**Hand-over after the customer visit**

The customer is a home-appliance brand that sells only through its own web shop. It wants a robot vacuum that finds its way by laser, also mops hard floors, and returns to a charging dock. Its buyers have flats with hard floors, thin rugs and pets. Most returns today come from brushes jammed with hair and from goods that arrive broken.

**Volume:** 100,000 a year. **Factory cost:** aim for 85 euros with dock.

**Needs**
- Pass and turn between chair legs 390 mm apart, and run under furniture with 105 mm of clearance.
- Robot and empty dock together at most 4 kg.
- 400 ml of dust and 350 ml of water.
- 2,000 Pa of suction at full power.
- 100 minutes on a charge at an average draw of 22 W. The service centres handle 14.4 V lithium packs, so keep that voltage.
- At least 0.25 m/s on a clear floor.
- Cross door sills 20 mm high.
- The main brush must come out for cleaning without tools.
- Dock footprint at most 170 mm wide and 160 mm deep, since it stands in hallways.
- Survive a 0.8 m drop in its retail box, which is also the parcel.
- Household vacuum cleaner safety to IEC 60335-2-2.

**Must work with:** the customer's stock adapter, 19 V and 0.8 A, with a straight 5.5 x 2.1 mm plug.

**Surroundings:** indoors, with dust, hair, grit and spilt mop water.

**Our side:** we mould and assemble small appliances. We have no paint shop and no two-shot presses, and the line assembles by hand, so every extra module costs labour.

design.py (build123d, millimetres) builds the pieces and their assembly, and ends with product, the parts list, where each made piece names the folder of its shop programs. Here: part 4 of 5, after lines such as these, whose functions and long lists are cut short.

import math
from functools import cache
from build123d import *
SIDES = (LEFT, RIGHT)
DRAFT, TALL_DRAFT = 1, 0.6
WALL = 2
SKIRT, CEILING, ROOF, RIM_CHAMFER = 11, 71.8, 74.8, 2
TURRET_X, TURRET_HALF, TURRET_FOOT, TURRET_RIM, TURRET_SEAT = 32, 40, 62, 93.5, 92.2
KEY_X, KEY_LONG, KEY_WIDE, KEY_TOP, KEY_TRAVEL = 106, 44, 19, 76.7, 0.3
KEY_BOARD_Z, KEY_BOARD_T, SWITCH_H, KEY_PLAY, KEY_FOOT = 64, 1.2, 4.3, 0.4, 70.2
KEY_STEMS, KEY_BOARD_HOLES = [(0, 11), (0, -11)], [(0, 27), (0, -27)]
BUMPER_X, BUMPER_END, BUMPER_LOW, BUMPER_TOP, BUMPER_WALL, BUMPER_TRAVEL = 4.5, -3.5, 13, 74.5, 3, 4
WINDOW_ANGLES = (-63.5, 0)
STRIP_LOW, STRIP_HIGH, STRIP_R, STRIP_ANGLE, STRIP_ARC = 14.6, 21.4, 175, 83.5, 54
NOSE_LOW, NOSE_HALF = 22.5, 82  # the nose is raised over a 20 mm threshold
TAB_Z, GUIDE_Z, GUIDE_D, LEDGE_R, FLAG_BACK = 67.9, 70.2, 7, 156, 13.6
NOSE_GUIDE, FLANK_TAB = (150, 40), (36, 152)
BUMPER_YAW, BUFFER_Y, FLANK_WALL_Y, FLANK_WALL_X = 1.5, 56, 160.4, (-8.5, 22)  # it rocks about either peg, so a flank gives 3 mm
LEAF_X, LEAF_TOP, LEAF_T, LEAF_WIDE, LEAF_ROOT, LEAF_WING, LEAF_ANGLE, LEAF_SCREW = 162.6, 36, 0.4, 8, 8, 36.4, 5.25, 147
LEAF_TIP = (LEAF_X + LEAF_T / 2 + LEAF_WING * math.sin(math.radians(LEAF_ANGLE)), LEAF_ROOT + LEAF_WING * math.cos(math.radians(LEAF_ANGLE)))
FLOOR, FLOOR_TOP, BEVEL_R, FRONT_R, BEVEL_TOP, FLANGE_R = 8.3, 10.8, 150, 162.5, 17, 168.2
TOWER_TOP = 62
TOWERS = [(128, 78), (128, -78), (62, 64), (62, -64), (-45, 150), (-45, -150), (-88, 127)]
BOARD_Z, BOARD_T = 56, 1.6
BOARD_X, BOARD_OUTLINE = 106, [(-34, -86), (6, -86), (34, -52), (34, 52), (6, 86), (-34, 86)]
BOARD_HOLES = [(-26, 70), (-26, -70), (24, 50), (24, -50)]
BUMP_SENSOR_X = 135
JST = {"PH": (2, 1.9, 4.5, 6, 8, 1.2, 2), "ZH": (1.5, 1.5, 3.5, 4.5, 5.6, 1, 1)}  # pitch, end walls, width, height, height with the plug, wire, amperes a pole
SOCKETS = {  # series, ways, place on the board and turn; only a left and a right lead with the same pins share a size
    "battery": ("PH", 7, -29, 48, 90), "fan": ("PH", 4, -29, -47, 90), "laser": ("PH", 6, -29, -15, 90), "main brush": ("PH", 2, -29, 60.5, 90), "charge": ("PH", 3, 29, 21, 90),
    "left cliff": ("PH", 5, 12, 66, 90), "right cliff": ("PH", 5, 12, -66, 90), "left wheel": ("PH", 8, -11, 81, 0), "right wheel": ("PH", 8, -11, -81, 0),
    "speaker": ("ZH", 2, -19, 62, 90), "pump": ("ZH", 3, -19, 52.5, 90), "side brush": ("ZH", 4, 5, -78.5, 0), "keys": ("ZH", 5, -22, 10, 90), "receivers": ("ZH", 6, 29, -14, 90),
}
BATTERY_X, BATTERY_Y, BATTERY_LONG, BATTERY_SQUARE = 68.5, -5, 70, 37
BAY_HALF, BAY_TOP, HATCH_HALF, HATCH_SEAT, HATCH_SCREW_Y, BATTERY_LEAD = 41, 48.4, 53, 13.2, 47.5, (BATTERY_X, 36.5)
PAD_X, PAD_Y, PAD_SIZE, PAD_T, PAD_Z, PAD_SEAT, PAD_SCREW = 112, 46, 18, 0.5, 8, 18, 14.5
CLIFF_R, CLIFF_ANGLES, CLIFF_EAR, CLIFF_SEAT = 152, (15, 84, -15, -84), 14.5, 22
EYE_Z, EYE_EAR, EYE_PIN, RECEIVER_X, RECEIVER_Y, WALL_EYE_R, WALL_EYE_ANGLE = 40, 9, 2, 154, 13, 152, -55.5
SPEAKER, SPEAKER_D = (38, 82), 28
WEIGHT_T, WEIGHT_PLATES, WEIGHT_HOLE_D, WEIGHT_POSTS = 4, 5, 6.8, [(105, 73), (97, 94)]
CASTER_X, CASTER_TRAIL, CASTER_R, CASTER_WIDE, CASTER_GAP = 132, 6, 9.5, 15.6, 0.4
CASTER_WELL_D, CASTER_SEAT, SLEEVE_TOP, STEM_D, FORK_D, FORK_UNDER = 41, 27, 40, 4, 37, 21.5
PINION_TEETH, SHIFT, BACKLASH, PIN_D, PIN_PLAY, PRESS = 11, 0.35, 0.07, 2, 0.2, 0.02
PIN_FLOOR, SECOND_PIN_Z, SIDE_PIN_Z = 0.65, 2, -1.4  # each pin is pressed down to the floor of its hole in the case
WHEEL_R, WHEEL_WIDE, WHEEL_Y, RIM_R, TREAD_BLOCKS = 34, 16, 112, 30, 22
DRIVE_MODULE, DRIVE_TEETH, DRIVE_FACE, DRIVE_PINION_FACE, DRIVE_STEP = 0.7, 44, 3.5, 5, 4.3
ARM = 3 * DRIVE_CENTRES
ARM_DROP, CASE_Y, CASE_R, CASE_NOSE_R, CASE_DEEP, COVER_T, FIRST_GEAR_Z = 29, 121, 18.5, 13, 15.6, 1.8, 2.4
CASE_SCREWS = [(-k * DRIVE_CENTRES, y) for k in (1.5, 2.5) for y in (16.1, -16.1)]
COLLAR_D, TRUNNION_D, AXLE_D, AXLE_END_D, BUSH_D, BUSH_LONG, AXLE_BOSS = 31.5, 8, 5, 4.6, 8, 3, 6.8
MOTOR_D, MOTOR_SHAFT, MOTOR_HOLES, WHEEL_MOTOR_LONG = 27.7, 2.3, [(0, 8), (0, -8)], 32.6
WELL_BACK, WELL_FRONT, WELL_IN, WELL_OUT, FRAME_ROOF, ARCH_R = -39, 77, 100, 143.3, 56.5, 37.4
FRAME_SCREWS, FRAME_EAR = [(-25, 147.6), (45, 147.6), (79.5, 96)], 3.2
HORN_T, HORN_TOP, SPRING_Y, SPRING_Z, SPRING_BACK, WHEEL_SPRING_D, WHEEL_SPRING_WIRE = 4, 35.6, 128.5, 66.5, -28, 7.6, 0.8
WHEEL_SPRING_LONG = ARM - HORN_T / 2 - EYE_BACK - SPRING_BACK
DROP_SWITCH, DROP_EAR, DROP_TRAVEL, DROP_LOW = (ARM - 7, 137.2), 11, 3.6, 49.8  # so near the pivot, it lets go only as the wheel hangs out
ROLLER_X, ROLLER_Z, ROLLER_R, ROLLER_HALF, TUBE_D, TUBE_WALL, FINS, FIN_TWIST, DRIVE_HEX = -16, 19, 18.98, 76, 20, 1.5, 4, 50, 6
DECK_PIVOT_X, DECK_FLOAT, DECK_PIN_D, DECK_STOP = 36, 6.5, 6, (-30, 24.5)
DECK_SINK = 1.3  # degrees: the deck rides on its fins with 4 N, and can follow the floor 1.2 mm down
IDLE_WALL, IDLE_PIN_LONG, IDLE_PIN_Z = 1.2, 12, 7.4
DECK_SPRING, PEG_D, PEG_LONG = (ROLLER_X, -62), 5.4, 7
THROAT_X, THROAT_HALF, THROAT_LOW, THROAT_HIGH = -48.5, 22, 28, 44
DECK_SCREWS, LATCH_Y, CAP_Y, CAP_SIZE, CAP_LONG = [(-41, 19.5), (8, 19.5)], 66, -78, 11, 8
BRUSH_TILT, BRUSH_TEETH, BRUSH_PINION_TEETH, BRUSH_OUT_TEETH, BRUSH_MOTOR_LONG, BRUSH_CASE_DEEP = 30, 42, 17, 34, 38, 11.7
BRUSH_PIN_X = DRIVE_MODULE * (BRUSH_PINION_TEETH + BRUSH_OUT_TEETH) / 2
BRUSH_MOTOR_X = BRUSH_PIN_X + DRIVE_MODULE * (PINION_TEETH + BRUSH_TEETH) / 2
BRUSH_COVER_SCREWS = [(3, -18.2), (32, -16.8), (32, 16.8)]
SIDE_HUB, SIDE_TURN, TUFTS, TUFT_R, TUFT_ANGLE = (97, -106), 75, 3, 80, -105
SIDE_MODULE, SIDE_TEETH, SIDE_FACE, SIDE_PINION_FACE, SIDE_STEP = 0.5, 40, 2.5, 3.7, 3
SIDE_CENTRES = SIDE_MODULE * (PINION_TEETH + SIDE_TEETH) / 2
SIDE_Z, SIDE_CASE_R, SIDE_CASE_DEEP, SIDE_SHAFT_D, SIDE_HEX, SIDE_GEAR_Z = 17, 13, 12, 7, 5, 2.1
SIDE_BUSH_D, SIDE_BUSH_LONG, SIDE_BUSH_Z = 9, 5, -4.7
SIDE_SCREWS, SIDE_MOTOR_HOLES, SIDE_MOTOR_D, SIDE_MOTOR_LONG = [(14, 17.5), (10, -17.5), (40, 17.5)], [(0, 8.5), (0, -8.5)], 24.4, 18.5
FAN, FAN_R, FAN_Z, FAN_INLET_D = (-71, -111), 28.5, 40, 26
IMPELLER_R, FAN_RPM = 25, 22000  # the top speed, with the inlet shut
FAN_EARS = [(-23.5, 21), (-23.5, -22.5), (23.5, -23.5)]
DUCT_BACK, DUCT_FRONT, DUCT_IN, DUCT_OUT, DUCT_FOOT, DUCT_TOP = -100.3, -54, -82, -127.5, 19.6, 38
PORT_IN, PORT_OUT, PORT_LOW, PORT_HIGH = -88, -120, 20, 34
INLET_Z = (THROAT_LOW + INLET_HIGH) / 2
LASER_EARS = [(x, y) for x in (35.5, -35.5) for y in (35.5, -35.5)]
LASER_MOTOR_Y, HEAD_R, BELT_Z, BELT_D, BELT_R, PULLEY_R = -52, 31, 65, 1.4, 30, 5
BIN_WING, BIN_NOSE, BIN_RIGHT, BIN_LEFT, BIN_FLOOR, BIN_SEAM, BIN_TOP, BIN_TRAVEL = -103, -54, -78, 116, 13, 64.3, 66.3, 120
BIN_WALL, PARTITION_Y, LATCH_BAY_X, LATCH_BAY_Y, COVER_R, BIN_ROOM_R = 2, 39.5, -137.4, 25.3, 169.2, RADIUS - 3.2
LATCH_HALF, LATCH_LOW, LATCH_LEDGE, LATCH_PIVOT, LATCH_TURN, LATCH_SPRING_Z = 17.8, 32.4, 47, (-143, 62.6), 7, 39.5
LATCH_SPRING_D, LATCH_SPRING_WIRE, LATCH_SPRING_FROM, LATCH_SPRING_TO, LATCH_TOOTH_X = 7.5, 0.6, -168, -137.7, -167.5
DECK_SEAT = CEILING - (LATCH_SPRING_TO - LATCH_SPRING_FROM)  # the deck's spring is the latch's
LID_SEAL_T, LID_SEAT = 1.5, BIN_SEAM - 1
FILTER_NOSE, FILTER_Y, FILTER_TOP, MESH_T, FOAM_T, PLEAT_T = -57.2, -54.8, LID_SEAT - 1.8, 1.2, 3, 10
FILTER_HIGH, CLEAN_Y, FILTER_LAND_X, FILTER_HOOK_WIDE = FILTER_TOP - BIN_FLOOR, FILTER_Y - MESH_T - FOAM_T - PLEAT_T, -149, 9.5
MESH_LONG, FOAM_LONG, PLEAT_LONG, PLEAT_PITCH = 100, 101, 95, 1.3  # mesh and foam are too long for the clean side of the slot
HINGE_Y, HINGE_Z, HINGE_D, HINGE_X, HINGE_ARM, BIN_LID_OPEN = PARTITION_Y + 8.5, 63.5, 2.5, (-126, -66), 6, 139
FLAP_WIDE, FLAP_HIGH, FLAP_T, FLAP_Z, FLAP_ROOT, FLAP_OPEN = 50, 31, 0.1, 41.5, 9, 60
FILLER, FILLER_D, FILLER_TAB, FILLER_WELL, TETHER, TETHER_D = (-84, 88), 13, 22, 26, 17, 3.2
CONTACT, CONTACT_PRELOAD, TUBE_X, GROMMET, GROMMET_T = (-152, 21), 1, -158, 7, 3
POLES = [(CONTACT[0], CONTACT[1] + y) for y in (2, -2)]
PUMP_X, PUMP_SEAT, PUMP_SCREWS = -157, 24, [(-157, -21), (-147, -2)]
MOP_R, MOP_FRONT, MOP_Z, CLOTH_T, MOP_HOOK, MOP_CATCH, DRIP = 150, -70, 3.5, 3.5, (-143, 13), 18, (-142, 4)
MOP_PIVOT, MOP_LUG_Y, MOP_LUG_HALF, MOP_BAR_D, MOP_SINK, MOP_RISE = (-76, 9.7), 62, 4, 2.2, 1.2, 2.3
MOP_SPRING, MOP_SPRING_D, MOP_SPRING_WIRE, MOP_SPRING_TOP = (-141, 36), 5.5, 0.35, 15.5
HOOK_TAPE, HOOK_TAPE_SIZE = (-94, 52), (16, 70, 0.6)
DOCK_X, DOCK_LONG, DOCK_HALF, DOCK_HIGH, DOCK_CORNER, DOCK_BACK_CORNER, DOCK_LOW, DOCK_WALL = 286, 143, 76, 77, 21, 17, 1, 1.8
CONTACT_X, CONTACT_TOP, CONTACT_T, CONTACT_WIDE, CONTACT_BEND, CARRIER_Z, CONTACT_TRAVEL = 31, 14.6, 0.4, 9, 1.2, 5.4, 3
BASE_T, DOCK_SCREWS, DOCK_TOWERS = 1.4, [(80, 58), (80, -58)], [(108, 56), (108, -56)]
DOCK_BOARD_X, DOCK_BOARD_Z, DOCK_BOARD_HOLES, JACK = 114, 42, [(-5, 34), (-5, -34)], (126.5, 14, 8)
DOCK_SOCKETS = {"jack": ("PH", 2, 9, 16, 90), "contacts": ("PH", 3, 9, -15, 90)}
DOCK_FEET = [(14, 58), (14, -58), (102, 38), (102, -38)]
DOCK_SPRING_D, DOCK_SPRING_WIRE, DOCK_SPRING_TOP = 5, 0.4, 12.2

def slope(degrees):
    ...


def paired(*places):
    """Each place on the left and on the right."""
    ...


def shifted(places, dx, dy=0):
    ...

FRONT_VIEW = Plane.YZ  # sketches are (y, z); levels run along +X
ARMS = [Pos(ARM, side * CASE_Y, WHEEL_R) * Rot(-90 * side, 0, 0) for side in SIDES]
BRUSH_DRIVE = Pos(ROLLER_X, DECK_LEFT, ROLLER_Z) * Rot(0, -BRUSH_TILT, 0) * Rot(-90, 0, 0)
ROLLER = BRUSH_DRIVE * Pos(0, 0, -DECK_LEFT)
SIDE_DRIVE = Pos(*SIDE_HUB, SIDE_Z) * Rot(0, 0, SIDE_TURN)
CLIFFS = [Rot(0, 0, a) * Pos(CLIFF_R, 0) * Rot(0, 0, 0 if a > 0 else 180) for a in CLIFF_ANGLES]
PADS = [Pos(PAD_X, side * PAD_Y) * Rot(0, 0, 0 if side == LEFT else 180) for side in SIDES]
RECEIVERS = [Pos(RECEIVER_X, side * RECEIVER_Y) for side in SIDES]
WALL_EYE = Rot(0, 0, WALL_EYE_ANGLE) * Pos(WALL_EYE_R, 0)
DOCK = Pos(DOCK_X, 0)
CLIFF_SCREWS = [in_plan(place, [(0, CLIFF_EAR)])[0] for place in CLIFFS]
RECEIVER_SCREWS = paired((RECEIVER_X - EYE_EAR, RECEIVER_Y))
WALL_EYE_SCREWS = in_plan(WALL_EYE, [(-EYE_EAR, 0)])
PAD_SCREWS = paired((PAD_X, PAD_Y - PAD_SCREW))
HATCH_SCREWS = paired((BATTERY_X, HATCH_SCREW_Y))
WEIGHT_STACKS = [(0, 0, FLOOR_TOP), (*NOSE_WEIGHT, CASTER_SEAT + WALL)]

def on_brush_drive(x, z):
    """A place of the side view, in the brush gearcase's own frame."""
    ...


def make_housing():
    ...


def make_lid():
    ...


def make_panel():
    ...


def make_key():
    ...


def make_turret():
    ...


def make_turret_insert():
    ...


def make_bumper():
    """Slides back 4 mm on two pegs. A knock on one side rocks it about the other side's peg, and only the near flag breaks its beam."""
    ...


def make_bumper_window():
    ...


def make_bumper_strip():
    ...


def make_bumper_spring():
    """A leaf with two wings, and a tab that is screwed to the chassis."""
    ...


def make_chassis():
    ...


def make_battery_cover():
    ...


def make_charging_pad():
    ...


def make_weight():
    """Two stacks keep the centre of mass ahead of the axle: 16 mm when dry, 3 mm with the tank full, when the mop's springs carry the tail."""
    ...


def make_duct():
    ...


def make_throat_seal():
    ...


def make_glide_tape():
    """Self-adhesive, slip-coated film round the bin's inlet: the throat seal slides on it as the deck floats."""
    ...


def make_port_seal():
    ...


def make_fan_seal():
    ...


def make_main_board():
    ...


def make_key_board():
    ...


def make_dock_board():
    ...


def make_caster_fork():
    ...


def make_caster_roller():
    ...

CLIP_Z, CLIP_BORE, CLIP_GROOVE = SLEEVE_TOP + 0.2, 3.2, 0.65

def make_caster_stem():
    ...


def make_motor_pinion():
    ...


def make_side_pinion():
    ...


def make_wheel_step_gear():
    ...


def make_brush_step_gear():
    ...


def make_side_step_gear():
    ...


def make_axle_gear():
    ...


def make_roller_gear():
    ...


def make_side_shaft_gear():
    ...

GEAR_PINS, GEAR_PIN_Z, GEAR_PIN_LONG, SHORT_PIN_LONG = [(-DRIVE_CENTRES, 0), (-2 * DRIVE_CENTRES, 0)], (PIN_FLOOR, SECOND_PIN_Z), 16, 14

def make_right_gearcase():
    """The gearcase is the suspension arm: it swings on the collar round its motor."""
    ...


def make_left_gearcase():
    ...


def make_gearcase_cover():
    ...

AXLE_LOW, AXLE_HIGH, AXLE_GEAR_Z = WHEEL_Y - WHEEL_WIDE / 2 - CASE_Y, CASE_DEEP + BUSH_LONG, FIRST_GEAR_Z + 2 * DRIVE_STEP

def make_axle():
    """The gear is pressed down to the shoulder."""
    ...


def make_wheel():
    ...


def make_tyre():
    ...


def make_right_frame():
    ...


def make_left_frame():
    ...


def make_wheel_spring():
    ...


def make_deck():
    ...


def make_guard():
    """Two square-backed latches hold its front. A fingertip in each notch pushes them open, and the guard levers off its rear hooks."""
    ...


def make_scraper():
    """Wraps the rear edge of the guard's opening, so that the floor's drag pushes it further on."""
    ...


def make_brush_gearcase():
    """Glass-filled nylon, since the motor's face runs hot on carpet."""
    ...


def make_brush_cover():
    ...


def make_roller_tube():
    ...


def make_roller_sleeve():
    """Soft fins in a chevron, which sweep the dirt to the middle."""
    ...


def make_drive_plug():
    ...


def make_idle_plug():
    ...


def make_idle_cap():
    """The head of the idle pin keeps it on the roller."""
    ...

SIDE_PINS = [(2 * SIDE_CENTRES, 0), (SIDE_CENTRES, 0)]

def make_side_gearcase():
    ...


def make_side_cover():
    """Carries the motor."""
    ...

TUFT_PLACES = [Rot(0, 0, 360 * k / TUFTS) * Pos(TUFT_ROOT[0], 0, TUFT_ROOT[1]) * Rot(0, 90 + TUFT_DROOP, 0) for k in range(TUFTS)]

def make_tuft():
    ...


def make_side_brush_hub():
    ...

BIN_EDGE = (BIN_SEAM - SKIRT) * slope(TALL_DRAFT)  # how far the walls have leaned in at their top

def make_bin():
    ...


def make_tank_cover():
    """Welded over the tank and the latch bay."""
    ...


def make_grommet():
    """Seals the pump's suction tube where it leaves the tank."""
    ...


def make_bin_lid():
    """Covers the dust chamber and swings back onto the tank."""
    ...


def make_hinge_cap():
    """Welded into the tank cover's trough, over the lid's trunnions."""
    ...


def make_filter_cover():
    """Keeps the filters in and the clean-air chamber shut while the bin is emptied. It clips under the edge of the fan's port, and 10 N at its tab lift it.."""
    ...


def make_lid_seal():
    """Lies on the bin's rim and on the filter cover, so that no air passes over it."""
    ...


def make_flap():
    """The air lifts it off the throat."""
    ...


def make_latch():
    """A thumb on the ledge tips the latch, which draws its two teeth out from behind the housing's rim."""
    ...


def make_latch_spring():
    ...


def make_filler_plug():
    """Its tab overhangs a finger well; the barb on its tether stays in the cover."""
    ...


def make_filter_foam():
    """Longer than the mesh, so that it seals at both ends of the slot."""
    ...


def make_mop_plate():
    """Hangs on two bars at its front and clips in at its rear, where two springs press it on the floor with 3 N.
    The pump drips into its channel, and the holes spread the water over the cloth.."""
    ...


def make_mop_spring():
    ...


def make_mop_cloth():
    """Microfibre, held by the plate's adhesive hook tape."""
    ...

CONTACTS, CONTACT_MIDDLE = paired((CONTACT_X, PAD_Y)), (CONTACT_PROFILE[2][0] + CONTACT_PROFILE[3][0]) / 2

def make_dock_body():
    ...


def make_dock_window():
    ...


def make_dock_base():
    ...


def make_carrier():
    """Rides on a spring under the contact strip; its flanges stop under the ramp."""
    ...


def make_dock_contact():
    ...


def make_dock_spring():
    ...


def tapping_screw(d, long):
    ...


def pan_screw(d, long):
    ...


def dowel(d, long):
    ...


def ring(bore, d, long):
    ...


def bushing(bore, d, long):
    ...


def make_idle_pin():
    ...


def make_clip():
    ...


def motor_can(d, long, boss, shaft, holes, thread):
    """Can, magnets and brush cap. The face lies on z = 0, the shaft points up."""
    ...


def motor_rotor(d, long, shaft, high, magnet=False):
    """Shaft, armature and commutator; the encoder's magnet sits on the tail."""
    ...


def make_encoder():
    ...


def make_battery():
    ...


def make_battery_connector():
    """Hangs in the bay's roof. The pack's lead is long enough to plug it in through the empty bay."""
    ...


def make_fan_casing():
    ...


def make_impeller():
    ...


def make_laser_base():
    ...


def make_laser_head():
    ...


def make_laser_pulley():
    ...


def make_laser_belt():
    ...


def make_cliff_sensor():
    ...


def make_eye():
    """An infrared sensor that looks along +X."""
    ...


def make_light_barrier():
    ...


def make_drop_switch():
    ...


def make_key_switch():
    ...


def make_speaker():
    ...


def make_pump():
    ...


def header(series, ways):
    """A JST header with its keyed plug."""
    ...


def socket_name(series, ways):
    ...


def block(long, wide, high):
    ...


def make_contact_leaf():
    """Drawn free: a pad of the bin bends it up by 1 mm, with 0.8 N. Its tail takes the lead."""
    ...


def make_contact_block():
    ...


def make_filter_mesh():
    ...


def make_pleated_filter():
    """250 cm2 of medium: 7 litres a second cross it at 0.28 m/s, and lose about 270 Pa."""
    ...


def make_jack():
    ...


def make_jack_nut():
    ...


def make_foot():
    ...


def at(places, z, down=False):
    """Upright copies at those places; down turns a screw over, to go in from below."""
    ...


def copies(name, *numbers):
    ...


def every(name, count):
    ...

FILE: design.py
if __name__ == "__main__":
    OVER = Rot(180, 0, 0)
    BRUSH_MOTOR = BRUSH_DRIVE * Pos(BRUSH_MOTOR_X, 0)
    SIDE_MOTOR = SIDE_DRIVE * Pos(3 * SIDE_CENTRES, 0, SIDE_CASE_DEEP + COVER_T) * OVER
    SIDE_BRUSH = Pos(*SIDE_HUB) * Rot(0, 0, TUFT_ANGLE)
    STRIPS = [(STRIP_ANGLE - STRIP_ARC / 2, 0), (0, NOSE_LOW - BUMPER_LOW), (STRIP_ARC / 2 - STRIP_ANGLE, 0)]
    STEP_HIGH, SIDE_STEP_HIGH = DRIVE_FACE + DRIVE_PINION_FACE, SIDE_FACE + SIDE_PINION_FACE
    WHEELS = [arm * Pos(-ARM, 0, WHEEL_Y - CASE_Y) for arm in ARMS]
    SWITCHES = [Pos(DROP_SWITCH[0], side * DROP_SWITCH[1], FRAME_ROOF) for side in SIDES]
    KEYS = at(shifted(KEY_STEMS, KEY_X), KEY_BOARD_Z + KEY_BOARD_T)
    CASTER, CASTER_AXLE = Pos(CASTER_X, 0), Pos(CASTER_X - CASTER_TRAIL, 0, CASTER_R) * Rot(90, 0, 0)
    MESH, PLEATS = (Pos(FILTER_NOSE - long / 2, FILTER_Y, BIN_FLOOR + FILTER_HIGH / 2) * Rot(90, 0, 0) for long in (MESH_LONG, PLEAT_LONG))
    THROAT_Z, TUBE_Z = (THROAT_LOW + THROAT_HIGH) / 2, BIN_SEAM - GROMMET / 2 + 0.4
    FORWARD, REARWARD = FRONT_VIEW.location, FRONT_VIEW.location * OVER
    FLAP = Pos(BIN_NOSE - BIN_EDGE - BIN_WALL - (BIN_SEAM - FLAP_Z) * slope(TALL_DRAFT), 0, FLAP_Z) * Rot(0, TALL_DRAFT, 0) * REARWARD
    DOCK_JACK = DOCK * Pos(*JACK[:2], DOCK_LOW) * Rot(DRAFT, 0, 0) * Pos(0, 0, JACK[2] - DOCK_LOW) * Rot(90, 0, 0)
    PLUGS = {name: ((series, ways), origin * Pos(x, y, z + BOARD_T) * Rot(0, 0, turn))
             for origin, z, sockets in ((Pos(BOARD_X, 0), BOARD_Z, SOCKETS), (DOCK * Pos(DOCK_BOARD_X, 0), DOCK_BOARD_Z, DOCK_SOCKETS)) for name, (series, ways, x, y, turn) in sockets.items()}
    HEADERS = {size: [place * header(*size) for other, place in PLUGS.values() if other == size] for size, _ in PLUGS.values()}

    screw, long_screw, small_screw = tapping_screw(2.9, 9.5), tapping_screw(2.9, 13), tapping_screw(2.2, 6.5)
    motor_screw, small_motor_screw = pan_screw(2.5, 5), pan_screw(2, 4)
    pinion, wheel_step, side_step, eye = make_motor_pinion(), make_wheel_step_gear(), make_side_step_gear(), make_eye()
    weight, cliff, contact_pad, bush = make_weight(), make_cliff_sensor(), make_charging_pad(), bushing(AXLE_D, BUSH_D, BUSH_LONG)
    wheel_motor = motor_can(MOTOR_D, WHEEL_MOTOR_LONG, 10, MOTOR_SHAFT, MOTOR_HOLES, 2.5)
    wheel_rotor = motor_rotor(MOTOR_D, WHEEL_MOTOR_LONG, MOTOR_SHAFT, FIRST_GEAR_Z + DRIVE_STEP, magnet=True)

    assembly = Compound(children=[
        Location() * make_chassis(),  # Chassis-1
        Location() * make_housing(),  # Upper housing-1
        Location() * make_lid(),  # Lid-1
        Pos(TURRET_X, 0) * make_panel(),  # Control panel-1
        Pos(TURRET_X, 0) * make_turret(),  # Turret-1
        Pos(TURRET_X, 0) * make_turret_insert(),  # Turret insert-1
        *[place * screw for place in at(TOWERS, TOWER_TOP - WALL, True)],  # Housing screw
        Pos(KEY_X, 0) * make_key(),  # Key-1
        Pos(KEY_X, 0, KEY_BOARD_Z) * make_key_board(),  # Key board-1
        *[place * make_key_switch() for place in KEYS],  # Key switch
        *[place * Pos(0, 0, 2) * dowel(3.4, SWITCH_H - 2) for place in KEYS],  # Key switch plunger
        *[place * small_screw for place in at(shifted(KEY_BOARD_HOLES, KEY_X), KEY_BOARD_Z, True)],  # Key board screw
        Pos(TURRET_X, 0) * make_laser_base(),  # Laser base-1
        Pos(TURRET_X, 0) * make_laser_head(),  # Laser head-1
        Pos(TURRET_X, LASER_MOTOR_Y) * make_laser_pulley(),  # Laser pulley-1
        Pos(TURRET_X, 0) * make_laser_belt(),  # Laser belt-1
        *[place * long_screw for place in at(shifted(LASER_EARS, TURRET_X), TURRET_FOOT - 3, True)],  # Laser screw
        *[place * make_contact_block() for place in at(POLES, BIN_TOP)],  # Pump contact block
        *[place * make_contact_leaf() for place in at(POLES, BIN_TOP)],  # Pump contact leaf
        Pos(BUMPER_X, 0) * make_bumper(),  # Bumper-1
        *[Pos(BUMPER_X, 0) * Rot(0, 0, angle) * make_bumper_window() for angle in WINDOW_ANGLES],  # Bumper window
        *[Pos(BUMPER_X - lift * slope(TALL_DRAFT) * 0.8, 0, lift) * Rot(0, 0, angle) * make_bumper_strip() for angle, lift in STRIPS],  # Bumper strip
        Location() * make_bumper_spring(),  # Bumper spring-1
        Pos(LEAF_SCREW, 0, LEAF_TOP + LEAF_T) * small_screw,  # Leaf screw-1
        Pos(BOARD_X, 0, BOARD_Z) * make_main_board(),  # Main board-1
        *[place * make_light_barrier() for place in at(paired((BUMP_SENSOR_X, NOSE_GUIDE[1])), BOARD_Z + BOARD_T)],  # Bumper sensor
        *HEADERS["PH", 2],  # Two-way socket
        *HEADERS["PH", 3],  # Three-way socket
        *HEADERS["PH", 4],  # Four-way socket
        *HEADERS["PH", 5],  # Five-way socket
        *HEADERS["PH", 6],  # Six-way socket
        *HEADERS["PH", 7],  # Seven-way socket
        *HEADERS["PH", 8],  # Eight-way socket
        *HEADERS["ZH", 2],  # Small two-way socket
        *HEADERS["ZH", 3],  # Small three-way socket
        *HEADERS["ZH", 4],  # Small four-way socket
        *HEADERS["ZH", 5],  # Small five-way socket
        *HEADERS["ZH", 6],  # Small six-way socket
        *[place * screw for place in at(shifted(BOARD_HOLES, BOARD_X), BOARD_Z + BOARD_T)],  # Board screw
        Pos(BATTERY_X, BATTERY_Y, FLOOR_TOP) * make_battery(),  # Battery-1
        Pos(*BATTERY_LEAD, BAY_TOP + WALL) * make_battery_connector(),  # Battery connector-1
        Pos(BATTERY_X, 0) * make_battery_cover(),  # Battery cover-1
        *[place * screw for place in at(HATCH_SCREWS, HATCH_SEAT - 1.8, True)],  # Battery cover screw
        *[place * contact_pad for place in PADS],  # Charging pad
        *[place * small_screw for place in at(PAD_SCREWS, PAD_SEAT + PAD_T)],  # Pad screw
        *[place * cliff for place in CLIFFS],  # Cliff sensor
        *[place * small_screw for place in at(CLIFF_SCREWS, CLIFF_SEAT + 1.6)],  # Cliff screw
        *[place * Pos(0, 0, EYE_Z) * eye for place in RECEIVERS],  # Dock receiver
        WALL_EYE * Pos(0, 0, EYE_Z) * eye,  # Wall sensor-1
        *[place * small_screw for place in at(RECEIVER_SCREWS + WALL_EYE_SCREWS, EYE_Z + 1.6)],  # Sensor screw
        Pos(*SPEAKER, FLOOR_TOP) * make_speaker(),  # Speaker-1
        *[Pos(*stack) * Pos(0, 0, k * WEIGHT_T) * weight for stack in WEIGHT_STACKS for k in range(WEIGHT_PLATES)],  # Counterweight
        *[Pos(*stack) * place * ring(3.2, 9, 0.8) for stack in WEIGHT_STACKS for place in at(WEIGHT_POSTS, WEIGHT_PLATES * WEIGHT_T)],  # Weight washer
        *[Pos(*stack) * place * screw for stack in WEIGHT_STACKS for place in at(WEIGHT_POSTS, WEIGHT_PLATES * WEIGHT_T + 0.8)],  # Weight screw
        CASTER * make_caster_fork(),  # Caster fork-1
        CASTER * make_caster_stem(),  # Caster stem-1
        CASTER * Pos(0, 0, CLIP_Z) * make_clip(),  # Caster clip-1
        CASTER_AXLE * make_caster_roller(),  # Caster roller-1
        CASTER_AXLE * Pos(0, 0, -11) * dowel(3, 22),  # Caster pin-1
        ARMS[0] * make_left_gearcase(),  # Left gearcase-1
        ARMS[1] * make_right_gearcase(),  # Right gearcase-1
        *[arm * make_gearcase_cover() for arm in ARMS],  # Gearcase cover
        *[arm * place * small_screw for arm in ARMS for place in at(CASE_SCREWS, CASE_DEEP + COVER_T)],  # Gearcase screw
        *[arm * wheel_motor for arm in ARMS],  # Wheel motor
        *[arm * wheel_rotor for arm in ARMS],  # Wheel motor rotor
        *[arm * Pos(0, 0, -WHEEL_MOTOR_LONG) * make_encoder() for arm in ARMS],  # Wheel encoder
        *[arm * place * motor_screw for arm in ARMS + [BRUSH_MOTOR] for place in at(MOTOR_HOLES, WALL)],  # Motor screw
        *[arm * Pos(0, 0, FIRST_GEAR_Z - 0.2) * pinion for arm in ARMS],  # Motor pinion
        BRUSH_MOTOR * Pos(0, 0, FIRST_GEAR_Z + DRIVE_PINION_FACE - 0.3) * pinion,  # Motor pinion-3
        *[arm * Pos(*pin, z) * dowel(PIN_D, GEAR_PIN_LONG) for arm in ARMS for pin, z in zip(GEAR_PINS, GEAR_PIN_Z)],  # Wheel gear pin
        *[arm * Pos(*pin, FIRST_GEAR_Z + k * DRIVE_STEP) * wheel_step for arm in ARMS for k, pin in enumerate(GEAR_PINS)],  # Wheel step gear
        *[arm * Pos(-ARM, 0, AXLE_GEAR_Z) * make_axle_gear() for arm in ARMS],  # Axle gear
        *[arm * Pos(-ARM, 0) * make_axle() for arm in ARMS],  # Axle
        *[arm * Pos(-ARM, 0, z) * bush for arm in ARMS for z in (-AXLE_BOSS, CASE_DEEP)],  # Axle bush
        *[place * make_wheel() for place in WHEELS],  # Wheel
        *[place * make_tyre() for place in WHEELS],  # Tyre
        Location() * make_left_frame(),  # Left wheel frame-1
        Location() * make_right_frame(),  # Right wheel frame-1
        *[place * screw for place in at(paired(*FRAME_SCREWS), WHEEL_R + FRAME_EAR)],  # Frame screw
        *[Pos(SPRING_BACK, side * SPRING_Y, SPRING_Z) * FORWARD * make_wheel_spring() for side in SIDES],  # Wheel spring
        *[place * make_drop_switch() for place in SWITCHES],  # Drop switch
        *[place * Pos(0, 0, DROP_LOW - FRAME_ROOF) * dowel(2.4, 12) for place in SWITCHES],  # Drop switch plunger
        *[place * Pos(-DROP_EAR, 0, 7.7) * small_screw for place in SWITCHES],  # Switch screw
        Location() * make_deck(),  # Brush deck-1
        Pos(*DECK_SPRING, DECK_SEAT) * make_latch_spring(),  # Deck spring-1
        Location() * make_guard(),  # Brush guard-1
        Location() * make_scraper(),  # Scraper-1
        Pos(THROAT_X + 0.33, 0, THROAT_Z) * Rot(0, TALL_DRAFT, 0) * REARWARD * make_throat_seal(),  # Throat seal-1
        Pos(BIN_NOSE - (INLET_Z - SKIRT) * slope(TALL_DRAFT), 0, INLET_Z) * Rot(0, -TALL_DRAFT, 0) * FORWARD * make_glide_tape(),  # Glide tape-1
        BRUSH_DRIVE * make_brush_gearcase(),  # Brush gearcase-1
        BRUSH_DRIVE * make_brush_cover(),  # Brush gear cover-1
        *[BRUSH_DRIVE * place * screw for place in at([on_brush_drive(*xz) for xz in DECK_SCREWS], WALL)],  # Deck screw
        *[BRUSH_DRIVE * place * small_screw for place in at(BRUSH_COVER_SCREWS, BRUSH_CASE_DEEP + COVER_T)],  # Brush cover screw
        BRUSH_MOTOR * motor_can(MOTOR_D, BRUSH_MOTOR_LONG, 10, MOTOR_SHAFT, MOTOR_HOLES, 2.5),  # Brush motor-1
        BRUSH_MOTOR * motor_rotor(MOTOR_D, BRUSH_MOTOR_LONG, MOTOR_SHAFT, BRUSH_CASE_DEEP - 0.5),  # Brush motor rotor-1
        BRUSH_DRIVE * Pos(BRUSH_PIN_X, 0, PIN_FLOOR) * dowel(PIN_D, SHORT_PIN_LONG),  # Brush gear pin-1
        BRUSH_DRIVE * Pos(BRUSH_PIN_X, 0, FIRST_GEAR_Z + STEP_HIGH) * OVER * make_brush_step_gear(),  # Brush step gear-1
        BRUSH_DRIVE * make_roller_gear(),  # Roller gear-1
        BRUSH_DRIVE * Pos(0, 0, -WALL) * bushing(10, 13, BUSH_LONG),  # Roller gear bush-1
        ROLLER * Pos(0, 0, -ROLLER_HALF) * make_roller_tube(),  # Roller tube-1
        ROLLER * make_roller_sleeve(),  # Roller fins-1
        ROLLER * Pos(0, 0, ROLLER_HALF) * make_drive_plug(),  # Drive plug-1
        ROLLER * Pos(0, 0, -ROLLER_HALF) * OVER * make_idle_plug(),  # Idle plug-1
        ROLLER * Pos(0, 0, -ROLLER_HALF - IDLE_PIN_Z) * OVER * make_idle_pin(),  # Idle pin-1
        ROLLER * Pos(0, 0, CAP_Y) * OVER * make_idle_cap(),  # Idle cap-1
        ROLLER * Pos(0, 0, CAP_Y - IDLE_WALL) * OVER * bushing(3.05, 6, 4),  # Idle bush-1
        SIDE_DRIVE * make_side_gearcase(),  # Side gearcase-1
        SIDE_DRIVE * Pos(0, 0, SIDE_BUSH_Z) * bushing(SIDE_SHAFT_D, SIDE_BUSH_D, SIDE_BUSH_LONG),  # Side bush-1
        *[SIDE_DRIVE * place * dowel(PIN_D, SHORT_PIN_LONG) for place in at(SIDE_PINS, SIDE_PIN_Z)],  # Side gear pin
        SIDE_DRIVE * make_side_cover(),  # Side gear cover-1
        *[SIDE_DRIVE * place * long_screw for place in at(SIDE_SCREWS, SIDE_CASE_DEEP + COVER_T)],  # Side drive screw
        SIDE_MOTOR * motor_can(SIDE_MOTOR_D, SIDE_MOTOR_LONG, 6.4, 2, SIDE_MOTOR_HOLES, 2),  # Side motor-1
        SIDE_MOTOR * motor_rotor(SIDE_MOTOR_D, SIDE_MOTOR_LONG, 2, 5.3),  # Side motor rotor-1
        *[SIDE_MOTOR * place * small_motor_screw for place in at(SIDE_MOTOR_HOLES, COVER_T)],  # Side motor screw
        SIDE_MOTOR * Pos(0, 0, 2.1) * make_side_pinion(),  # Side pinion-1
        *[SIDE_DRIVE * Pos(*pin, SIDE_GEAR_Z + SIDE_STEP_HIGH + (1 - k) * SIDE_STEP) * OVER * side_step for k, pin in enumerate(SIDE_PINS)],  # Side step gear
        SIDE_DRIVE * make_side_shaft_gear(),  # Side shaft gear-1
        SIDE_BRUSH * make_side_brush_hub(),  # Side brush hub-1
        *[SIDE_BRUSH * place * make_tuft() for place in TUFT_PLACES],  # Bristle tuft
        Pos(*SIDE_HUB, 4.8) * OVER * small_screw,  # Side brush screw-1
        Location() * make_duct(),  # Fan duct-1
        Pos(*FAN, DUCT_TOP) * make_fan_seal(),  # Fan seal-1
        Pos(DUCT_BACK, (PORT_IN + PORT_OUT) / 2, (PORT_LOW + PORT_HIGH) / 2) * REARWARD * make_port_seal(),  # Port seal-1
        Pos(*FAN, FAN_Z) * make_fan_casing(),  # Fan casing-1
        Pos(*FAN, FAN_Z) * make_impeller(),  # Fan impeller-1
        *[place * long_screw for place in at(shifted(FAN_EARS, *FAN), FAN_Z + 1)],  # Fan screw
        Location() * make_bin(),  # Bin-1
        Location() * make_tank_cover(),  # Tank cover-1
        Location() * make_bin_lid(),  # Bin lid-1
        Location() * make_hinge_cap(),  # Hinge cap-1
        Pos(TUBE_X, LATCH_BAY_Y + 1 + GROMMET_T / 2, TUBE_Z) * Rot(90, 0, 0) * make_grommet(),  # Tube grommet-1
        Pos(0, 0, BIN_SEAM - LID_SEAL_T) * make_lid_seal(),  # Lid seal-1
        FLAP * make_flap(),  # Throat flap-1
        Location() * make_latch(),  # Bin latch-1
        Pos(LATCH_SPRING_FROM, 0, LATCH_SPRING_Z) * FORWARD * make_latch_spring(),  # Latch spring-1
        Pos(*FILLER, BIN_TOP) * make_filler_plug(),  # Filler plug-1
        MESH * make_filter_mesh(),  # Filter mesh-1
        MESH * Pos(0, 0, MESH_T) * make_filter_foam(),  # Filter foam-1
        PLEATS * Pos(0, 0, MESH_T + FOAM_T) * make_pleated_filter(),  # Pleated filter-1
        Location() * make_filter_cover(),  # Filter cover-1
        Location() * make_pump(),  # Water pump-1
        *[place * small_screw for place in at(PUMP_SCREWS, PUMP_SEAT + 1.6)],  # Pump screw
        *[place * block(12, 3.4, 0.8) for place in at(POLES, BIN_TOP - 0.8)],  # Pump contact pad
        Location() * make_mop_plate(),  # Mop plate-1
        *[place * make_mop_spring() for place in at(paired(MOP_SPRING), MOP_Z + WALL)],  # Mop spring
        *[place * block(*HOOK_TAPE_SIZE) for place in at(paired(HOOK_TAPE), MOP_Z - HOOK_TAPE_SIZE[2])],  # Hook tape
        Pos(0, 0, MOP_Z - CLOTH_T) * make_mop_cloth(),  # Mop cloth-1
        DOCK * make_dock_body(),  # Dock body-1
        DOCK * make_dock_window(),  # Dock window-1
        DOCK * make_dock_base(),  # Dock base-1
        *[DOCK * place * small_screw for place in at(DOCK_SCREWS, DOCK_LOW + 2, True)],  # Dock ramp screw
        *[DOCK * place * screw for place in at(DOCK_TOWERS, TOWER_TOP - WALL, True)],  # Dock tower screw
        DOCK * Pos(DOCK_BOARD_X, 0, DOCK_BOARD_Z) * make_dock_board(),  # Dock board-1
        *[DOCK * place * screw for place in at(shifted(DOCK_BOARD_HOLES, DOCK_BOARD_X), DOCK_BOARD_Z + BOARD_T)],  # Dock board screw
        *[DOCK * place * make_carrier() for place in at(CONTACTS, 0)],  # Contact carrier
        *[DOCK * place * make_dock_contact() for place in at(CONTACTS, 0)],  # Dock contact
        *[DOCK * place * make_dock_spring() for place in at(CONTACTS, DOCK_LOW + BASE_T)],  # Contact spring
        DOCK_JACK * make_jack(),  # Power jack-1
        DOCK_JACK * Pos(0, 0, -WALL - 2) * make_jack_nut(),  # Jack nut-1
        *[DOCK * place * make_foot() for place in at(DOCK_FEET, DOCK_LOW)],  # Dock foot
    ])

    X, Y, Z = [1, 0, 0], [0, 1, 0], [0, 0, 1]
    BACK, TO_RIGHT, DOWN = [-1, 0, 0], [0, -1, 0], [0, 0, -1]
    ABS, ACETAL, NYLON = "ABS", "acetal (POM)", "PA6"
    BLACK, GLOSS, SMOKED, WHITE, GREY = "#242424 plastic", "#1a1a1a plastic", "#38383a plastic", "white plastic", "#8a8d90 plastic"

    def point(place, x=0, y=0, z=0):
        return [round(v, 3) for v in (place * Pos(x, y, z)).position]

    def made(material, finish, *names, **more):
        return {name: {"folder": name.lower().replace(" ", "_"), "material": material, "finish": finish, **more} for name in names}

    def stock(what, *names):
        return {name: {"bought": what} for name in names}

    def unit(what, material, finish, grams, **more):
        return {"bought": what, "material": material, "finish": finish, "grams": grams, **more}

    def tapped(holes, d, pitch):
        return [{"male": False, "d": d, "pitch": pitch, "from": [x, y, 0], "to": [x, y, -4]} for x, y in holes]

    def hinge(name, on, where, axis, **more):
        return {"name": name, "type": "hinge", "on": on, "moves": name, "at": where, "axis": axis, **more}

    def slide(name, on, where, axis, travel, **more):
        return {"name": name, "type": "slide", "on": on, "moves": name, "at": where, "axis": axis, "range": travel, **more}

    def mesh(follows, drive, ratio, follower, driver):
        return {"follows": follows, "drive": drive, "ratio": -ratio, "between": [follower, driver]}

    def put(names, way=None, travel=30):
        names = [names] if isinstance(names, str) else names
        return {"put": names, "from": way, "travel": travel} if way else {"put": names}

    def aside(name, steps, way=None, travel=30):
        return [{"group": name, "steps": steps}, put("@" + name, way, travel)]

    WHEEL_MOTOR = "brushed DC motor RS-365 12 V 6 W 5500 rpm with D-cut shaft, suppression capacitors and Hall encoder"
    BRUSH_MOTOR_NAME = "brushed DC motor RS-385 14.4 V 14 W 10000 rpm with D-cut shaft and suppression capacitors"
    SIDE_MOTOR_NAME = "brushed DC motor RC-310 12 V 1.5 W 8000 rpm with D-cut shaft and suppression capacitors"
    BLOWER = f"brushless suction motor 14.4 V 22 W {FAN_RPM} rpm 2000 Pa with centrifugal fan, driver and speed feedback"
    LASER = "laser distance scanner 360 degrees 5 V 2 W, with motor, belt and optical encoder"
    pieces = {
        **made(ABS, BLACK, "Chassis", "Upper housing", "Bumper", "Turret", "Battery cover", "Bin", "Bin latch", "Tank cover", "Dock body", "Dock base", "Wheel", "Fan duct",
               "Left gearcase", "Right gearcase", "Gearcase cover", "Left wheel frame", "Right wheel frame", "Brush deck", "Side gearcase", "Side gear cover", "Hinge cap"),
        **made("PA6-GF30", BLACK, "Brush gearcase"),
        **made(ABS, GLOSS, "Lid", "Key"),
        **made(ABS, "#6b6c6e plastic", "Turret insert"),
        **made(ABS, GREY, "Brush guard", "Mop plate", "Roller tube", "Drive plug", "Idle plug", "Idle cap", "Contact carrier", "Filter cover"),
        **made(ABS, "clear", "Bin lid"),
        **made("PC", SMOKED, "Control panel", "Bumper window", "Dock window"),
        **made(ACETAL, WHITE, "Motor pinion", "Wheel step gear", "Axle gear", "Roller gear", "Side pinion", "Side step gear", "Side shaft gear"),
        **made(NYLON, WHITE, "Brush step gear", "Caster roller"),
        **made(ACETAL, BLACK, "Caster fork"),
        **made(NYLON, BLACK, "Side brush hub", "Brush gear cover"),
        **made("TPE", "#2e2e2e rubber", "Tyre", "Roller fins"),
        **made("rubber EPDM", "black rubber", "Bumper strip", "Scraper"),
        **made("PET", "clear", "Throat flap", flexible=True),
        **made("PET", "clear", "Glide tape"),
        **made("silicone", "grey rubber", "Filler plug", "Tube grommet"),
        **made("foam", "#3a3a3a foam", "Throat seal", "Port seal", "Fan seal", "Lid seal", "Filter foam"),
        **made("fabric", "#9aa7b4 fabric", "Mop cloth"),
        **made("cold-heading steel C10C", "zinc steel", "Axle", "Caster stem"),
        **made("mild steel S235", "zinc steel", "Counterweight"),
        **made("brass C260", "nickel", "Charging pad", "Dock contact"),
        **made("stainless spring steel 301", "stainless steel", "Bumper spring", flexible=True),
        **made("spring steel", "zinc steel", "Wheel spring"),
        **made("stainless steel 304", "stainless steel", "Latch spring", "Contact spring", "Mop spring"),
        **made("stainless steel 304", "stainless steel", "Deck spring", folder="latch_spring"),
        **made("FR4", "green plastic", "Main board", "Key board", "Dock board"),
        **stock("TAPPING 2.9x9.5", "Housing screw", "Board screw", "Battery cover screw", "Weight screw", "Frame screw", "Deck screw", "Dock tower screw", "Dock board screw"),
        **stock("TAPPING 2.9x13", "Laser screw", "Fan screw", "Side drive screw"),
        **stock("TAPPING 2.2x6.5", "Key board screw", "Leaf screw", "Pad screw", "Cliff screw", "Sensor screw", "Gearcase screw", "Switch screw", "Brush cover screw", "Side brush screw", "Pump screw", "Dock ramp screw"),
        **stock("ISO7045 M2.5x5", "Motor screw"), **stock("ISO7045 M2x4", "Side motor screw"),  # both with a nylon locking patch
        **stock("ISO2338 2x16", "Wheel gear pin"), **stock("ISO2338 2x14", "Side gear pin", "Brush gear pin"), **stock("ISO2338 3x22", "Caster pin"),
        "Idle pin": unit("grooved pin with round head 3 x 12, as ISO 8746, grooved over the half in the plug", "steel", "zinc steel", 0.9),
        **stock("DIN6799 3.2", "Caster clip"), **stock("FOOT 10x1", "Dock foot"), **stock("JACK 5.5x2.1", "Power jack"),
        "Jack nut": unit("panel nut M8 x 1", "brass", "nickel", 0.6, threads=[{"male": False, "d": 8, "pitch": 1, "from": [0, 0, 0], "to": [0, 0, 2]}]),
        "Weight washer": unit("wide washer ISO 7093 3.2 x 9 x 0.8", "steel", "zinc steel", 0.35),
        "Axle bush": unit("oiled sintered bronze bush 5 x 8 x 3", "sintered bronze", "bronze", 0.6),
        "Roller gear bush": unit("oiled sintered bronze bush 10 x 13 x 3", "sintered bronze", "bronze", 1.1),
        "Side bush": unit("oiled sintered bronze bush 7 x 9 x 5", "sintered bronze", "bronze", 0.8),
        "Idle bush": unit("oiled sintered bronze bush 3 x 6 x 4", "sintered bronze", "bronze", 0.6),
        "Wheel motor": unit(WHEEL_MOTOR, "steel", "zinc steel", 46, threads=tapped(MOTOR_HOLES, 2.5, 0.45)),
        "Wheel motor rotor": unit(WHEEL_MOTOR, "steel", "steel", 18),
        "Wheel encoder": unit(WHEEL_MOTOR, "FR4", "green plastic", 2),
        "Brush motor": unit(BRUSH_MOTOR_NAME, "steel", "zinc steel", 58, threads=tapped(MOTOR_HOLES, 2.5, 0.45)),
        "Brush motor rotor": unit(BRUSH_MOTOR_NAME, "steel", "steel", 22),
        "Side motor": unit(SIDE_MOTOR_NAME, "steel", "zinc steel", 20, threads=tapped(SIDE_MOTOR_HOLES, 2, 0.4)),
        "Side motor rotor": unit(SIDE_MOTOR_NAME, "steel", "steel", 7),
        "Fan casing": unit(BLOWER, "PBT", WHITE, 95), "Fan impeller": unit(BLOWER, "PBT", GREY, 30),
        "Laser base": unit(LASER, "PC", BLACK, 105), "Laser head": unit(LASER, "PC", "#0c0c0c plastic", 60),
        "Laser pulley": unit(LASER, "acetal", "orange plastic", 4), "Laser belt": unit(LASER, "rubber", "orange rubber", 0.5),
        "Battery": unit("lithium-ion battery 4S1P 18650 14.4 V 3.5 Ah with protection board and thermistor", "PVC", "blue plastic", 212),
        "Battery connector": unit("7-way wire-to-wire panel socket with its keyed plug, 2 mm pitch, 2 A a pole, three poles each way", "PA66", WHITE, 1.2),
        "Cliff sensor": unit("infrared cliff sensor 3.3 V", "PC", SMOKED, 3),
        "Dock receiver": unit("infrared receiver 38 kHz 3.3 V in a hood", "PC", SMOKED, 2),
        "Wall sensor": unit("infrared distance sensor 3.3 V", "PC", SMOKED, 2),
        "Bumper sensor": unit("slotted light barrier ITR9608", "PC", BLACK, 0.7),
        **{socket_name(series, ways): unit(f"JST {series} {ways}-way header with its crimped plug, {JST[series][-1]} A a pole", "PA66", WHITE, round(0.03 * JST[series][0] ** 2 * ways, 2)) for series, ways in HEADERS},
        "Drop switch": unit("detector switch 30 V 0.1 A with 4 mm of travel, on a bracket", "PBT", BLACK, 1.5),
        "Drop switch plunger": unit("detector switch 30 V 0.1 A with 4 mm of travel, on a bracket", "acetal", "red plastic", 0.1),
        "Key switch": unit("tactile switch 6 x 6 x 4.3, 12 V 50 mA", "PBT", BLACK, 0.2),
        "Key switch plunger": unit("tactile switch 6 x 6 x 4.3, 12 V 50 mA", "PBT", BLACK, 0.05),
        "Speaker": unit("speaker 28 mm 8 ohm 1 W", "steel", "zinc steel", 8),
        "Water pump": unit("miniature peristaltic pump 5 V 0.5 W", "PP", WHITE, 14),
        "Pump contact block": unit("leaf spring contact 1 A in its holder", "PBT", BLACK, 0.13),
        "Pump contact leaf": unit("leaf spring contact 1 A in its holder", "phosphor bronze", "nickel", 0.15, flexible=True),
        "Pump contact pad": unit("nickel-plated contact pad 12 x 3.4 x 0.8", "brass", "nickel", 0.27),
        "Filter mesh": unit("nylon mesh filter in a frame", "PP", GREY, 2.5),
        "Pleated filter": unit("pleated HEPA filter E11, 95 x 48.5 x 10, with a sealing rim", "paper", WHITE, 11),
        "Hook tape": unit("adhesive hook tape 16 x 70", "nylon", GREY, 0.4),
        "Bristle tuft": unit("tuft of nylon bristles", "nylon", "#1e1e1e plastic", 0.4, flexible=True),
    }

    WHEEL_RATIO, SIDE_RATIO = DRIVE_TEETH / PINION_TEETH, SIDE_TEETH / PINION_TEETH
    bodies, joints, couples, stops, springs, followers, drives, joins, wheel_steps = {"frame": []}, [], [], [], [], [], [], [], []

    for k, (side, hand, arm) in enumerate(zip(SIDES, ("left", "right"), ARMS), 1):
        case, frame, cover = f"{hand.title()} gearcase-1", f"{hand.title()} wheel frame-1", f"Gearcase cover-{k}"
        first, second = copies("Wheel step gear", 2 * k - 1, 2 * k)
        pins, bushes, fixings = (copies(name, 2 * k - 1, 2 * k) for name in ("Wheel gear pin", "Axle bush", "Motor screw"))
        motor = [f"Wheel motor-{k}", f"Wheel motor rotor-{k}", f"Wheel encoder-{k}"]
        case_screws, out, inward = copies("Gearcase screw", *range(4 * k - 3, 4 * k + 1)), [0, side, 0], [0, -side, 0]
        bodies |= {
            f"{hand} arm": [case, cover, motor[0], motor[2], *pins, *bushes, *fixings, *case_screws],
            f"{hand} wheel": [f"Axle-{k}", f"Axle gear-{k}", f"Wheel-{k}", f"Tyre-{k}"],
            f"{hand} second gear": [second], f"{hand} first gear": [first], f"{hand} rotor": [motor[1], f"Motor pinion-{k}"],
            f"{hand} drop switch": [f"Drop switch plunger-{k}"],
        }
        joints += [
            hinge(f"{hand} arm", "frame", point(arm), TO_RIGHT, range=[0, ARM_DROP], lifted=True),
            hinge(f"{hand} wheel", f"{hand} arm", point(arm, -ARM, 0, WHEEL_Y - CASE_Y), Y),
            hinge(f"{hand} second gear", f"{hand} arm", point(arm, *GEAR_PINS[1], 10), Y),
            hinge(f"{hand} first gear", f"{hand} arm", point(arm, *GEAR_PINS[0], 6), Y),
            hinge(f"{hand} rotor", f"{hand} arm", point(arm), Y),
            slide(f"{hand} drop switch", "frame", point(SWITCHES[k - 1]), Z, [-DROP_TRAVEL, 0]),
        ]
        couples += [
            mesh(f"{hand} second gear", f"{hand} wheel", WHEEL_RATIO, second, f"Axle gear-{k}"),
            mesh(f"{hand} first gear", f"{hand} second gear", WHEEL_RATIO, first, second),
            mesh(f"{hand} rotor", f"{hand} first gear", WHEEL_RATIO, f"Motor pinion-{k}", first),
        ]
        stops += [{"joint": f"{hand} arm", "at": end, "between": [case, frame]} for end in (0, ARM_DROP)]
        springs += [{"copy": f"Wheel spring-{k}", "from": ["frame", [SPRING_BACK, side * SPRING_Y, SPRING_Z]], "to": [f"{hand} arm", [SPRING_BACK + WHEEL_SPRING_LONG, side * SPRING_Y, SPRING_Z]]}]
        followers += [{"joint": f"{hand} drop switch", "between": [f"Drop switch plunger-{k}", case], "toward": -1}]
        drives += [{"joint": f"{hand} wheel", "by": motor[:2], "rated": 0.2, "peak": 0.45, "speed": 510, "brake": False}]
        joins += [[pin, half, "press"] for pin in pins for half in (case, cover)] + [[bushes[0], case, "press"], [bushes[1], cover, "press"], [f"Motor pinion-{k}", motor[1], "press"],
                  [f"Axle gear-{k}", f"Axle-{k}", "press"], [f"Wheel-{k}", f"Axle-{k}", "press"], [f"Tyre-{k}", f"Wheel-{k}", "overmould"]]
        wheel_steps += aside(f"{hand} wheel module", [
            put(case), put(bushes[0], inward, 10), put(pins, out, 25), put(motor, inward, 40), put(fixings, out, 25), put(f"Motor pinion-{k}", out, 25), put(f"Axle-{k}", out, 45),
            put(first, out, 25), put(second, out, 25), put(f"Axle gear-{k}", out, 25),
            *aside(f"{hand} cover", [put(cover), put(bushes[1], inward, 10)], out, 20), put(case_screws, out, 15),
            *aside(f"{hand} tyre", [put(f"Wheel-{k}"), {"put": [f"Tyre-{k}"], "in_place": "poured"}], inward, 40),
        ], Z, 90)

    bodies |= {
        "bumper": ["Bumper-1", *every("Bumper window", 2), *every("Bumper strip", 3)],
        "caster": ["Caster fork-1", "Caster stem-1", "Caster clip-1", "Caster pin-1"], "caster roller": ["Caster roller-1"],
        "deck": ["Brush deck-1", "Brush guard-1", "Scraper-1", "Throat seal-1", "Brush gearcase-1", "Brush gear cover-1", "Brush motor-1", "Brush gear pin-1", "Roller gear bush-1", "Idle cap-1", "Idle bush-1",
                 *every("Deck screw", 2), *every("Brush cover screw", 3), *copies("Motor screw", 5, 6)],
        "main brush": ["Roller gear-1", "Roller tube-1", "Roller fins-1", "Drive plug-1", "Idle plug-1", "Idle pin-1"],
        "brush gear": ["Brush step gear-1"], "brush rotor": ["Brush motor rotor-1", "Motor pinion-3"],
        "side brush": ["Side shaft gear-1", "Side brush hub-1", "Side brush screw-1", *every("Bristle tuft", TUFTS)],
        "side second gear": ["Side step gear-2"], "side first gear": ["Side step gear-1"], "side rotor": ["Side motor rotor-1", "Side pinion-1"],
        "fan": ["Fan impeller-1"], "laser": ["Laser head-1"], "laser pulley": ["Laser pulley-1"],
        "key": ["Key-1", *every("Key switch plunger", 2)],
        "bin": ["Bin-1", "Tank cover-1", "Filler plug-1", "Filter mesh-1", "Filter foam-1", "Pleated filter-1", "Water pump-1", *every("Pump screw", 2), *every("Pump contact pad", 2), "Latch spring-1",
                "Filter cover-1", "Hinge cap-1", "Tube grommet-1", "Throat flap-1", "Glide tape-1"],
        "mop": ["Mop plate-1", "Mop cloth-1", *every("Hook tape", 2), *every("Mop spring", 2)],
        "latch": ["Bin latch-1"], "bin lid": ["Bin lid-1", "Lid seal-1"],
        "left dock contact": ["Contact carrier-1", "Dock contact-1"], "right dock contact": ["Contact carrier-2", "Dock contact-2"],
    }
    joints += [
        slide("bumper", "frame", [NOSE_GUIDE[0], 0, TAB_Z], BACK, {"slide": [0, BUMPER_TRAVEL], "turn": [-BUMPER_YAW, BUMPER_YAW]}, type="turn-slide", about=Z, after={"bumper.slide": BUMPER_TRAVEL / 2}),
        hinge("caster", "frame", [CASTER_X, 0, CASTER_SEAT], Z),
        hinge("caster roller", "caster", point(CASTER_AXLE), Y),
        hinge("deck", "frame", [DECK_PIVOT_X, 0, WHEEL_R], Y, range=[-DECK_SINK, DECK_FLOAT], lifted=True),
        hinge("main brush", "deck", point(ROLLER), Y),
        hinge("brush gear", "deck", point(BRUSH_DRIVE, BRUSH_PIN_X, 0, 6), Y),
        hinge("brush rotor", "deck", point(BRUSH_MOTOR), Y),
        hinge("side brush", "frame", point(SIDE_DRIVE), Z),
        hinge("side second gear", "frame", point(SIDE_DRIVE, *SIDE_PINS[1], 5), Z),
        hinge("side first gear", "frame", point(SIDE_DRIVE, *SIDE_PINS[0], 8), Z),
        hinge("side rotor", "frame", point(SIDE_MOTOR), Z),
        hinge("fan", "frame", [*FAN, FAN_Z + 20], Z),
        hinge("laser", "frame", [TURRET_X, 0, TURRET_FOOT - 3], Z),
        hinge("laser pulley", "frame", [TURRET_X, LASER_MOTOR_Y, TURRET_FOOT - 3], Z),
        slide("key", "frame", [KEY_X, 0, CEILING], DOWN, [-KEY_PLAY, KEY_TRAVEL]),  # it rocks, and presses one switch or the other
        slide("bin", "frame", [BIN_WING, 0, SKIRT], BACK, [0, BIN_TRAVEL], comes_out=True, after={"latch": LATCH_TURN}, holds_by=["Bin latch-1", "Upper housing-1"]),
        hinge("latch", "bin", [LATCH_PIVOT[0], 0, LATCH_PIVOT[1]], TO_RIGHT, range=[0, LATCH_TURN]),
        hinge("bin lid", "bin", [sum(HINGE_X) / 2, HINGE_Y, HINGE_Z], BACK, range=[0, BIN_LID_OPEN], after={"latch": LATCH_TURN, "bin": BIN_TRAVEL, "rear lid catch": 5, "front lid catch": 5}, holds_by=["Bin lid-1", "Bin-1"]),
        hinge("mop", "bin", [MOP_PIVOT[0], 0, MOP_PIVOT[1]], Y, range=[-MOP_SINK, MOP_RISE], lifted=True),
        *[slide(f"{hand} dock contact", "frame", point(DOCK, *place, CARRIER_Z), DOWN, [0, CONTACT_TRAVEL]) for hand, place in zip(("left", "right"), CONTACTS)],
    ]
    couples += [
        mesh("brush gear", "main brush", BRUSH_OUT_TEETH / BRUSH_PINION_TEETH, "Brush step gear-1", "Roller gear-1"),
        mesh("brush rotor", "brush gear", BRUSH_TEETH / PINION_TEETH, "Motor pinion-3", "Brush step gear-1"),
        mesh("side second gear", "side brush", SIDE_RATIO, "Side step gear-2", "Side shaft gear-1"),
        mesh("side first gear", "side second gear", SIDE_RATIO, "Side step gear-1", "Side step gear-2"),
        mesh("side rotor", "side first gear", SIDE_RATIO, "Side pinion-1", "Side step gear-1"),
        {"follows": "laser pulley", "drive": "laser", "between": ["Laser pulley-1", "Laser head-1"], "belt": "Laser belt-1"},
    ]
    stops += [
        {"joint": "bumper.slide", "at": 0, "between": ["Bumper-1", "Upper housing-1"]}, {"joint": "bumper.slide", "at": BUMPER_TRAVEL, "between": ["Bumper-1", "Chassis-1"]},
        {"joint": "mop", "at": MOP_RISE, "between": ["Mop plate-1", "Bin-1"]},
        {"joint": "bin lid", "at": BIN_LID_OPEN, "between": ["Bin lid-1", "Tank cover-1"]},
        {"joint": "deck", "at": -DECK_SINK, "between": ["Brush deck-1", "Chassis-1"]}, {"joint": "deck", "at": DECK_FLOAT, "between": ["Brush deck-1", "Right wheel frame-1"]},
        {"joint": "latch", "at": 0, "between": ["Bin latch-1", "Tank cover-1"]}, {"joint": "bin", "at": 0, "between": ["Bin-1", "Chassis-1"]},
    ]
    springs += [
        {"copy": "Bumper spring-1", "from": ["frame", [LEAF_SCREW, 0, LEAF_TOP]], "to": ["bumper", [*LEAF_TIP, LEAF_TOP - 6]]},
        {"copy": "Deck spring-1", "from": ["deck", [*DECK_SPRING, DECK_SEAT]], "to": ["frame", [*DECK_SPRING, CEILING]]},
        *[{"copy": f"Mop spring-{k}", "from": ["mop", [*place, MOP_Z + WALL]], "to": ["bin", [*place, MOP_SPRING_TOP]]} for k, place in enumerate(paired(MOP_SPRING), 1)],
        {"copy": "Latch spring-1", "from": ["bin", [LATCH_SPRING_TO, 0, LATCH_SPRING_Z]], "to": ["latch", [LATCH_SPRING_FROM, 0, LATCH_SPRING_Z]]},
        *[{"copy": f"Contact spring-{k}", "from": ["frame", point(DOCK, *place, DOCK_LOW + BASE_T)], "to": [f"{hand} dock contact", point(DOCK, *place, DOCK_SPRING_TOP)]}
          for k, (hand, place) in enumerate(zip(("left", "right"), CONTACTS), 1)],
    ]
    drives += [
        {"joint": "main brush", "by": ["Brush motor-1", "Brush motor rotor-1"], "rated": 0.05, "peak": 0.12, "speed": 7800, "brake": False},
        {"joint": "side brush", "by": ["Side motor-1", "Side motor rotor-1"], "rated": 0.03, "peak": 0.07, "speed": 1000, "brake": False},
        {"joint": "fan", "by": ["Fan casing-1", "Fan impeller-1"], "rated": 0.009, "peak": 0.015, "speed": 6 * FAN_RPM, "brake": False},
        {"joint": "laser", "by": ["Laser base-1", "Laser pulley-1"], "rated": 0.004, "peak": 0.01, "speed": 1800, "brake": False},
    ]
    dock_sockets = ["Two-way socket-2", "Three-way socket-2"]
    main_sockets = [name for size, headers in HEADERS.items() for name in every(socket_name(*size), len(headers)) if name not in dock_sockets]
    joins += [
        # Lid, panel, windows, seals and feet are stuck on with adhesive tape, whose thickness is not drawn
        ["Lid-1", "Upper housing-1", "glue"], ["Control panel-1", "Upper housing-1", "glue"], ["Turret insert-1", "Turret-1", "glue"], *[[name, "Upper housing-1", "glue"] for name in every("Pump contact block", 2)],
        *[[name, "Bumper-1", "glue"] for name in (*every("Bumper window", 2), *every("Bumper strip", 3))], ["Speaker-1", "Chassis-1", "glue"],
        ["Battery connector-1", "Chassis-1", "glue"],  # it latches in its slot
        *[[name, "Key board-1", "solder"] for name in every("Key switch", 2)], *[[name, "Main board-1", "solder"] for name in every("Bumper sensor", 2) + main_sockets],
        *[[name, "Dock board-1", "solder"] for name in dock_sockets],
        ["Caster stem-1", "Caster fork-1", "press"], ["Caster pin-1", "Caster fork-1", "press"],
        ["Brush guard-1", "Brush deck-1", "snap"], ["Scraper-1", "Brush guard-1", "glue"], ["Throat seal-1", "Brush deck-1", "glue"], ["Glide tape-1", "Bin-1", "glue"],
        ["Brush gear pin-1", "Brush gearcase-1", "press"], ["Brush gear pin-1", "Brush gear cover-1", "press"],
        ["Roller gear bush-1", "Brush gearcase-1", "press"], ["Motor pinion-3", "Brush motor rotor-1", "press"],
        ["Roller fins-1", "Roller tube-1", "overmould"], ["Drive plug-1", "Roller tube-1", "glue"], ["Idle plug-1", "Roller tube-1", "glue"], ["Idle pin-1", "Idle plug-1", "press"], ["Idle bush-1", "Idle cap-1", "press"],
        *[[name, "Side gearcase-1", "press"] for name in ("Side bush-1", *every("Side gear pin", 2))], ["Side pinion-1", "Side motor rotor-1", "press"],
        *[[name, "Side gear cover-1", "press"] for name in every("Side gear pin", 2)],
        *[["Side brush hub-1", name, "overmould"] for name in every("Bristle tuft", TUFTS)],
        ["Port seal-1", "Fan duct-1", "glue"], ["Fan seal-1", "Fan duct-1", "glue"],
        ["Hinge cap-1", "Tank cover-1", "weld"], ["Filter cover-1", "Bin-1", "snap"], ["Lid seal-1", "Bin lid-1", "glue"], ["Throat flap-1", "Bin-1", "glue"],
        ["Tank cover-1", "Bin-1", "weld"], *[[name, "Tank cover-1", "glue"] for name in every("Pump contact pad", 2)],
        ["Filler plug-1", "Tank cover-1", "press"],  # it is pulled out by its tab to fill the tank
        *[[name, other, "glue"] for name in every("Hook tape", 2) for other in ("Mop plate-1", "Mop cloth-1")],  # the cloth only clings to the tape's hooks, and peels off to be washed
        ["Dock window-1", "Dock body-1", "glue"], *[[f"Dock contact-{k}", f"Contact carrier-{k}", "glue"] for k in (1, 2)], *[[name, "Dock base-1", "glue"] for name in every("Dock foot", 4)],
    ]

    order = [
        put("Chassis-1"),
        put(every("Charging pad", 2), Z, 70), put(every("Pad screw", 2), Z, 70), put(every("Cliff sensor", 4), Z, 70), put(every("Cliff screw", 4), Z, 70),
        *aside("caster", [put("Caster fork-1"), put("Caster stem-1", DOWN, 40), put("Caster roller-1", DOWN, 25), put("Caster pin-1", Y, 35)], DOWN, 50), put("Caster clip-1", BACK, 10),
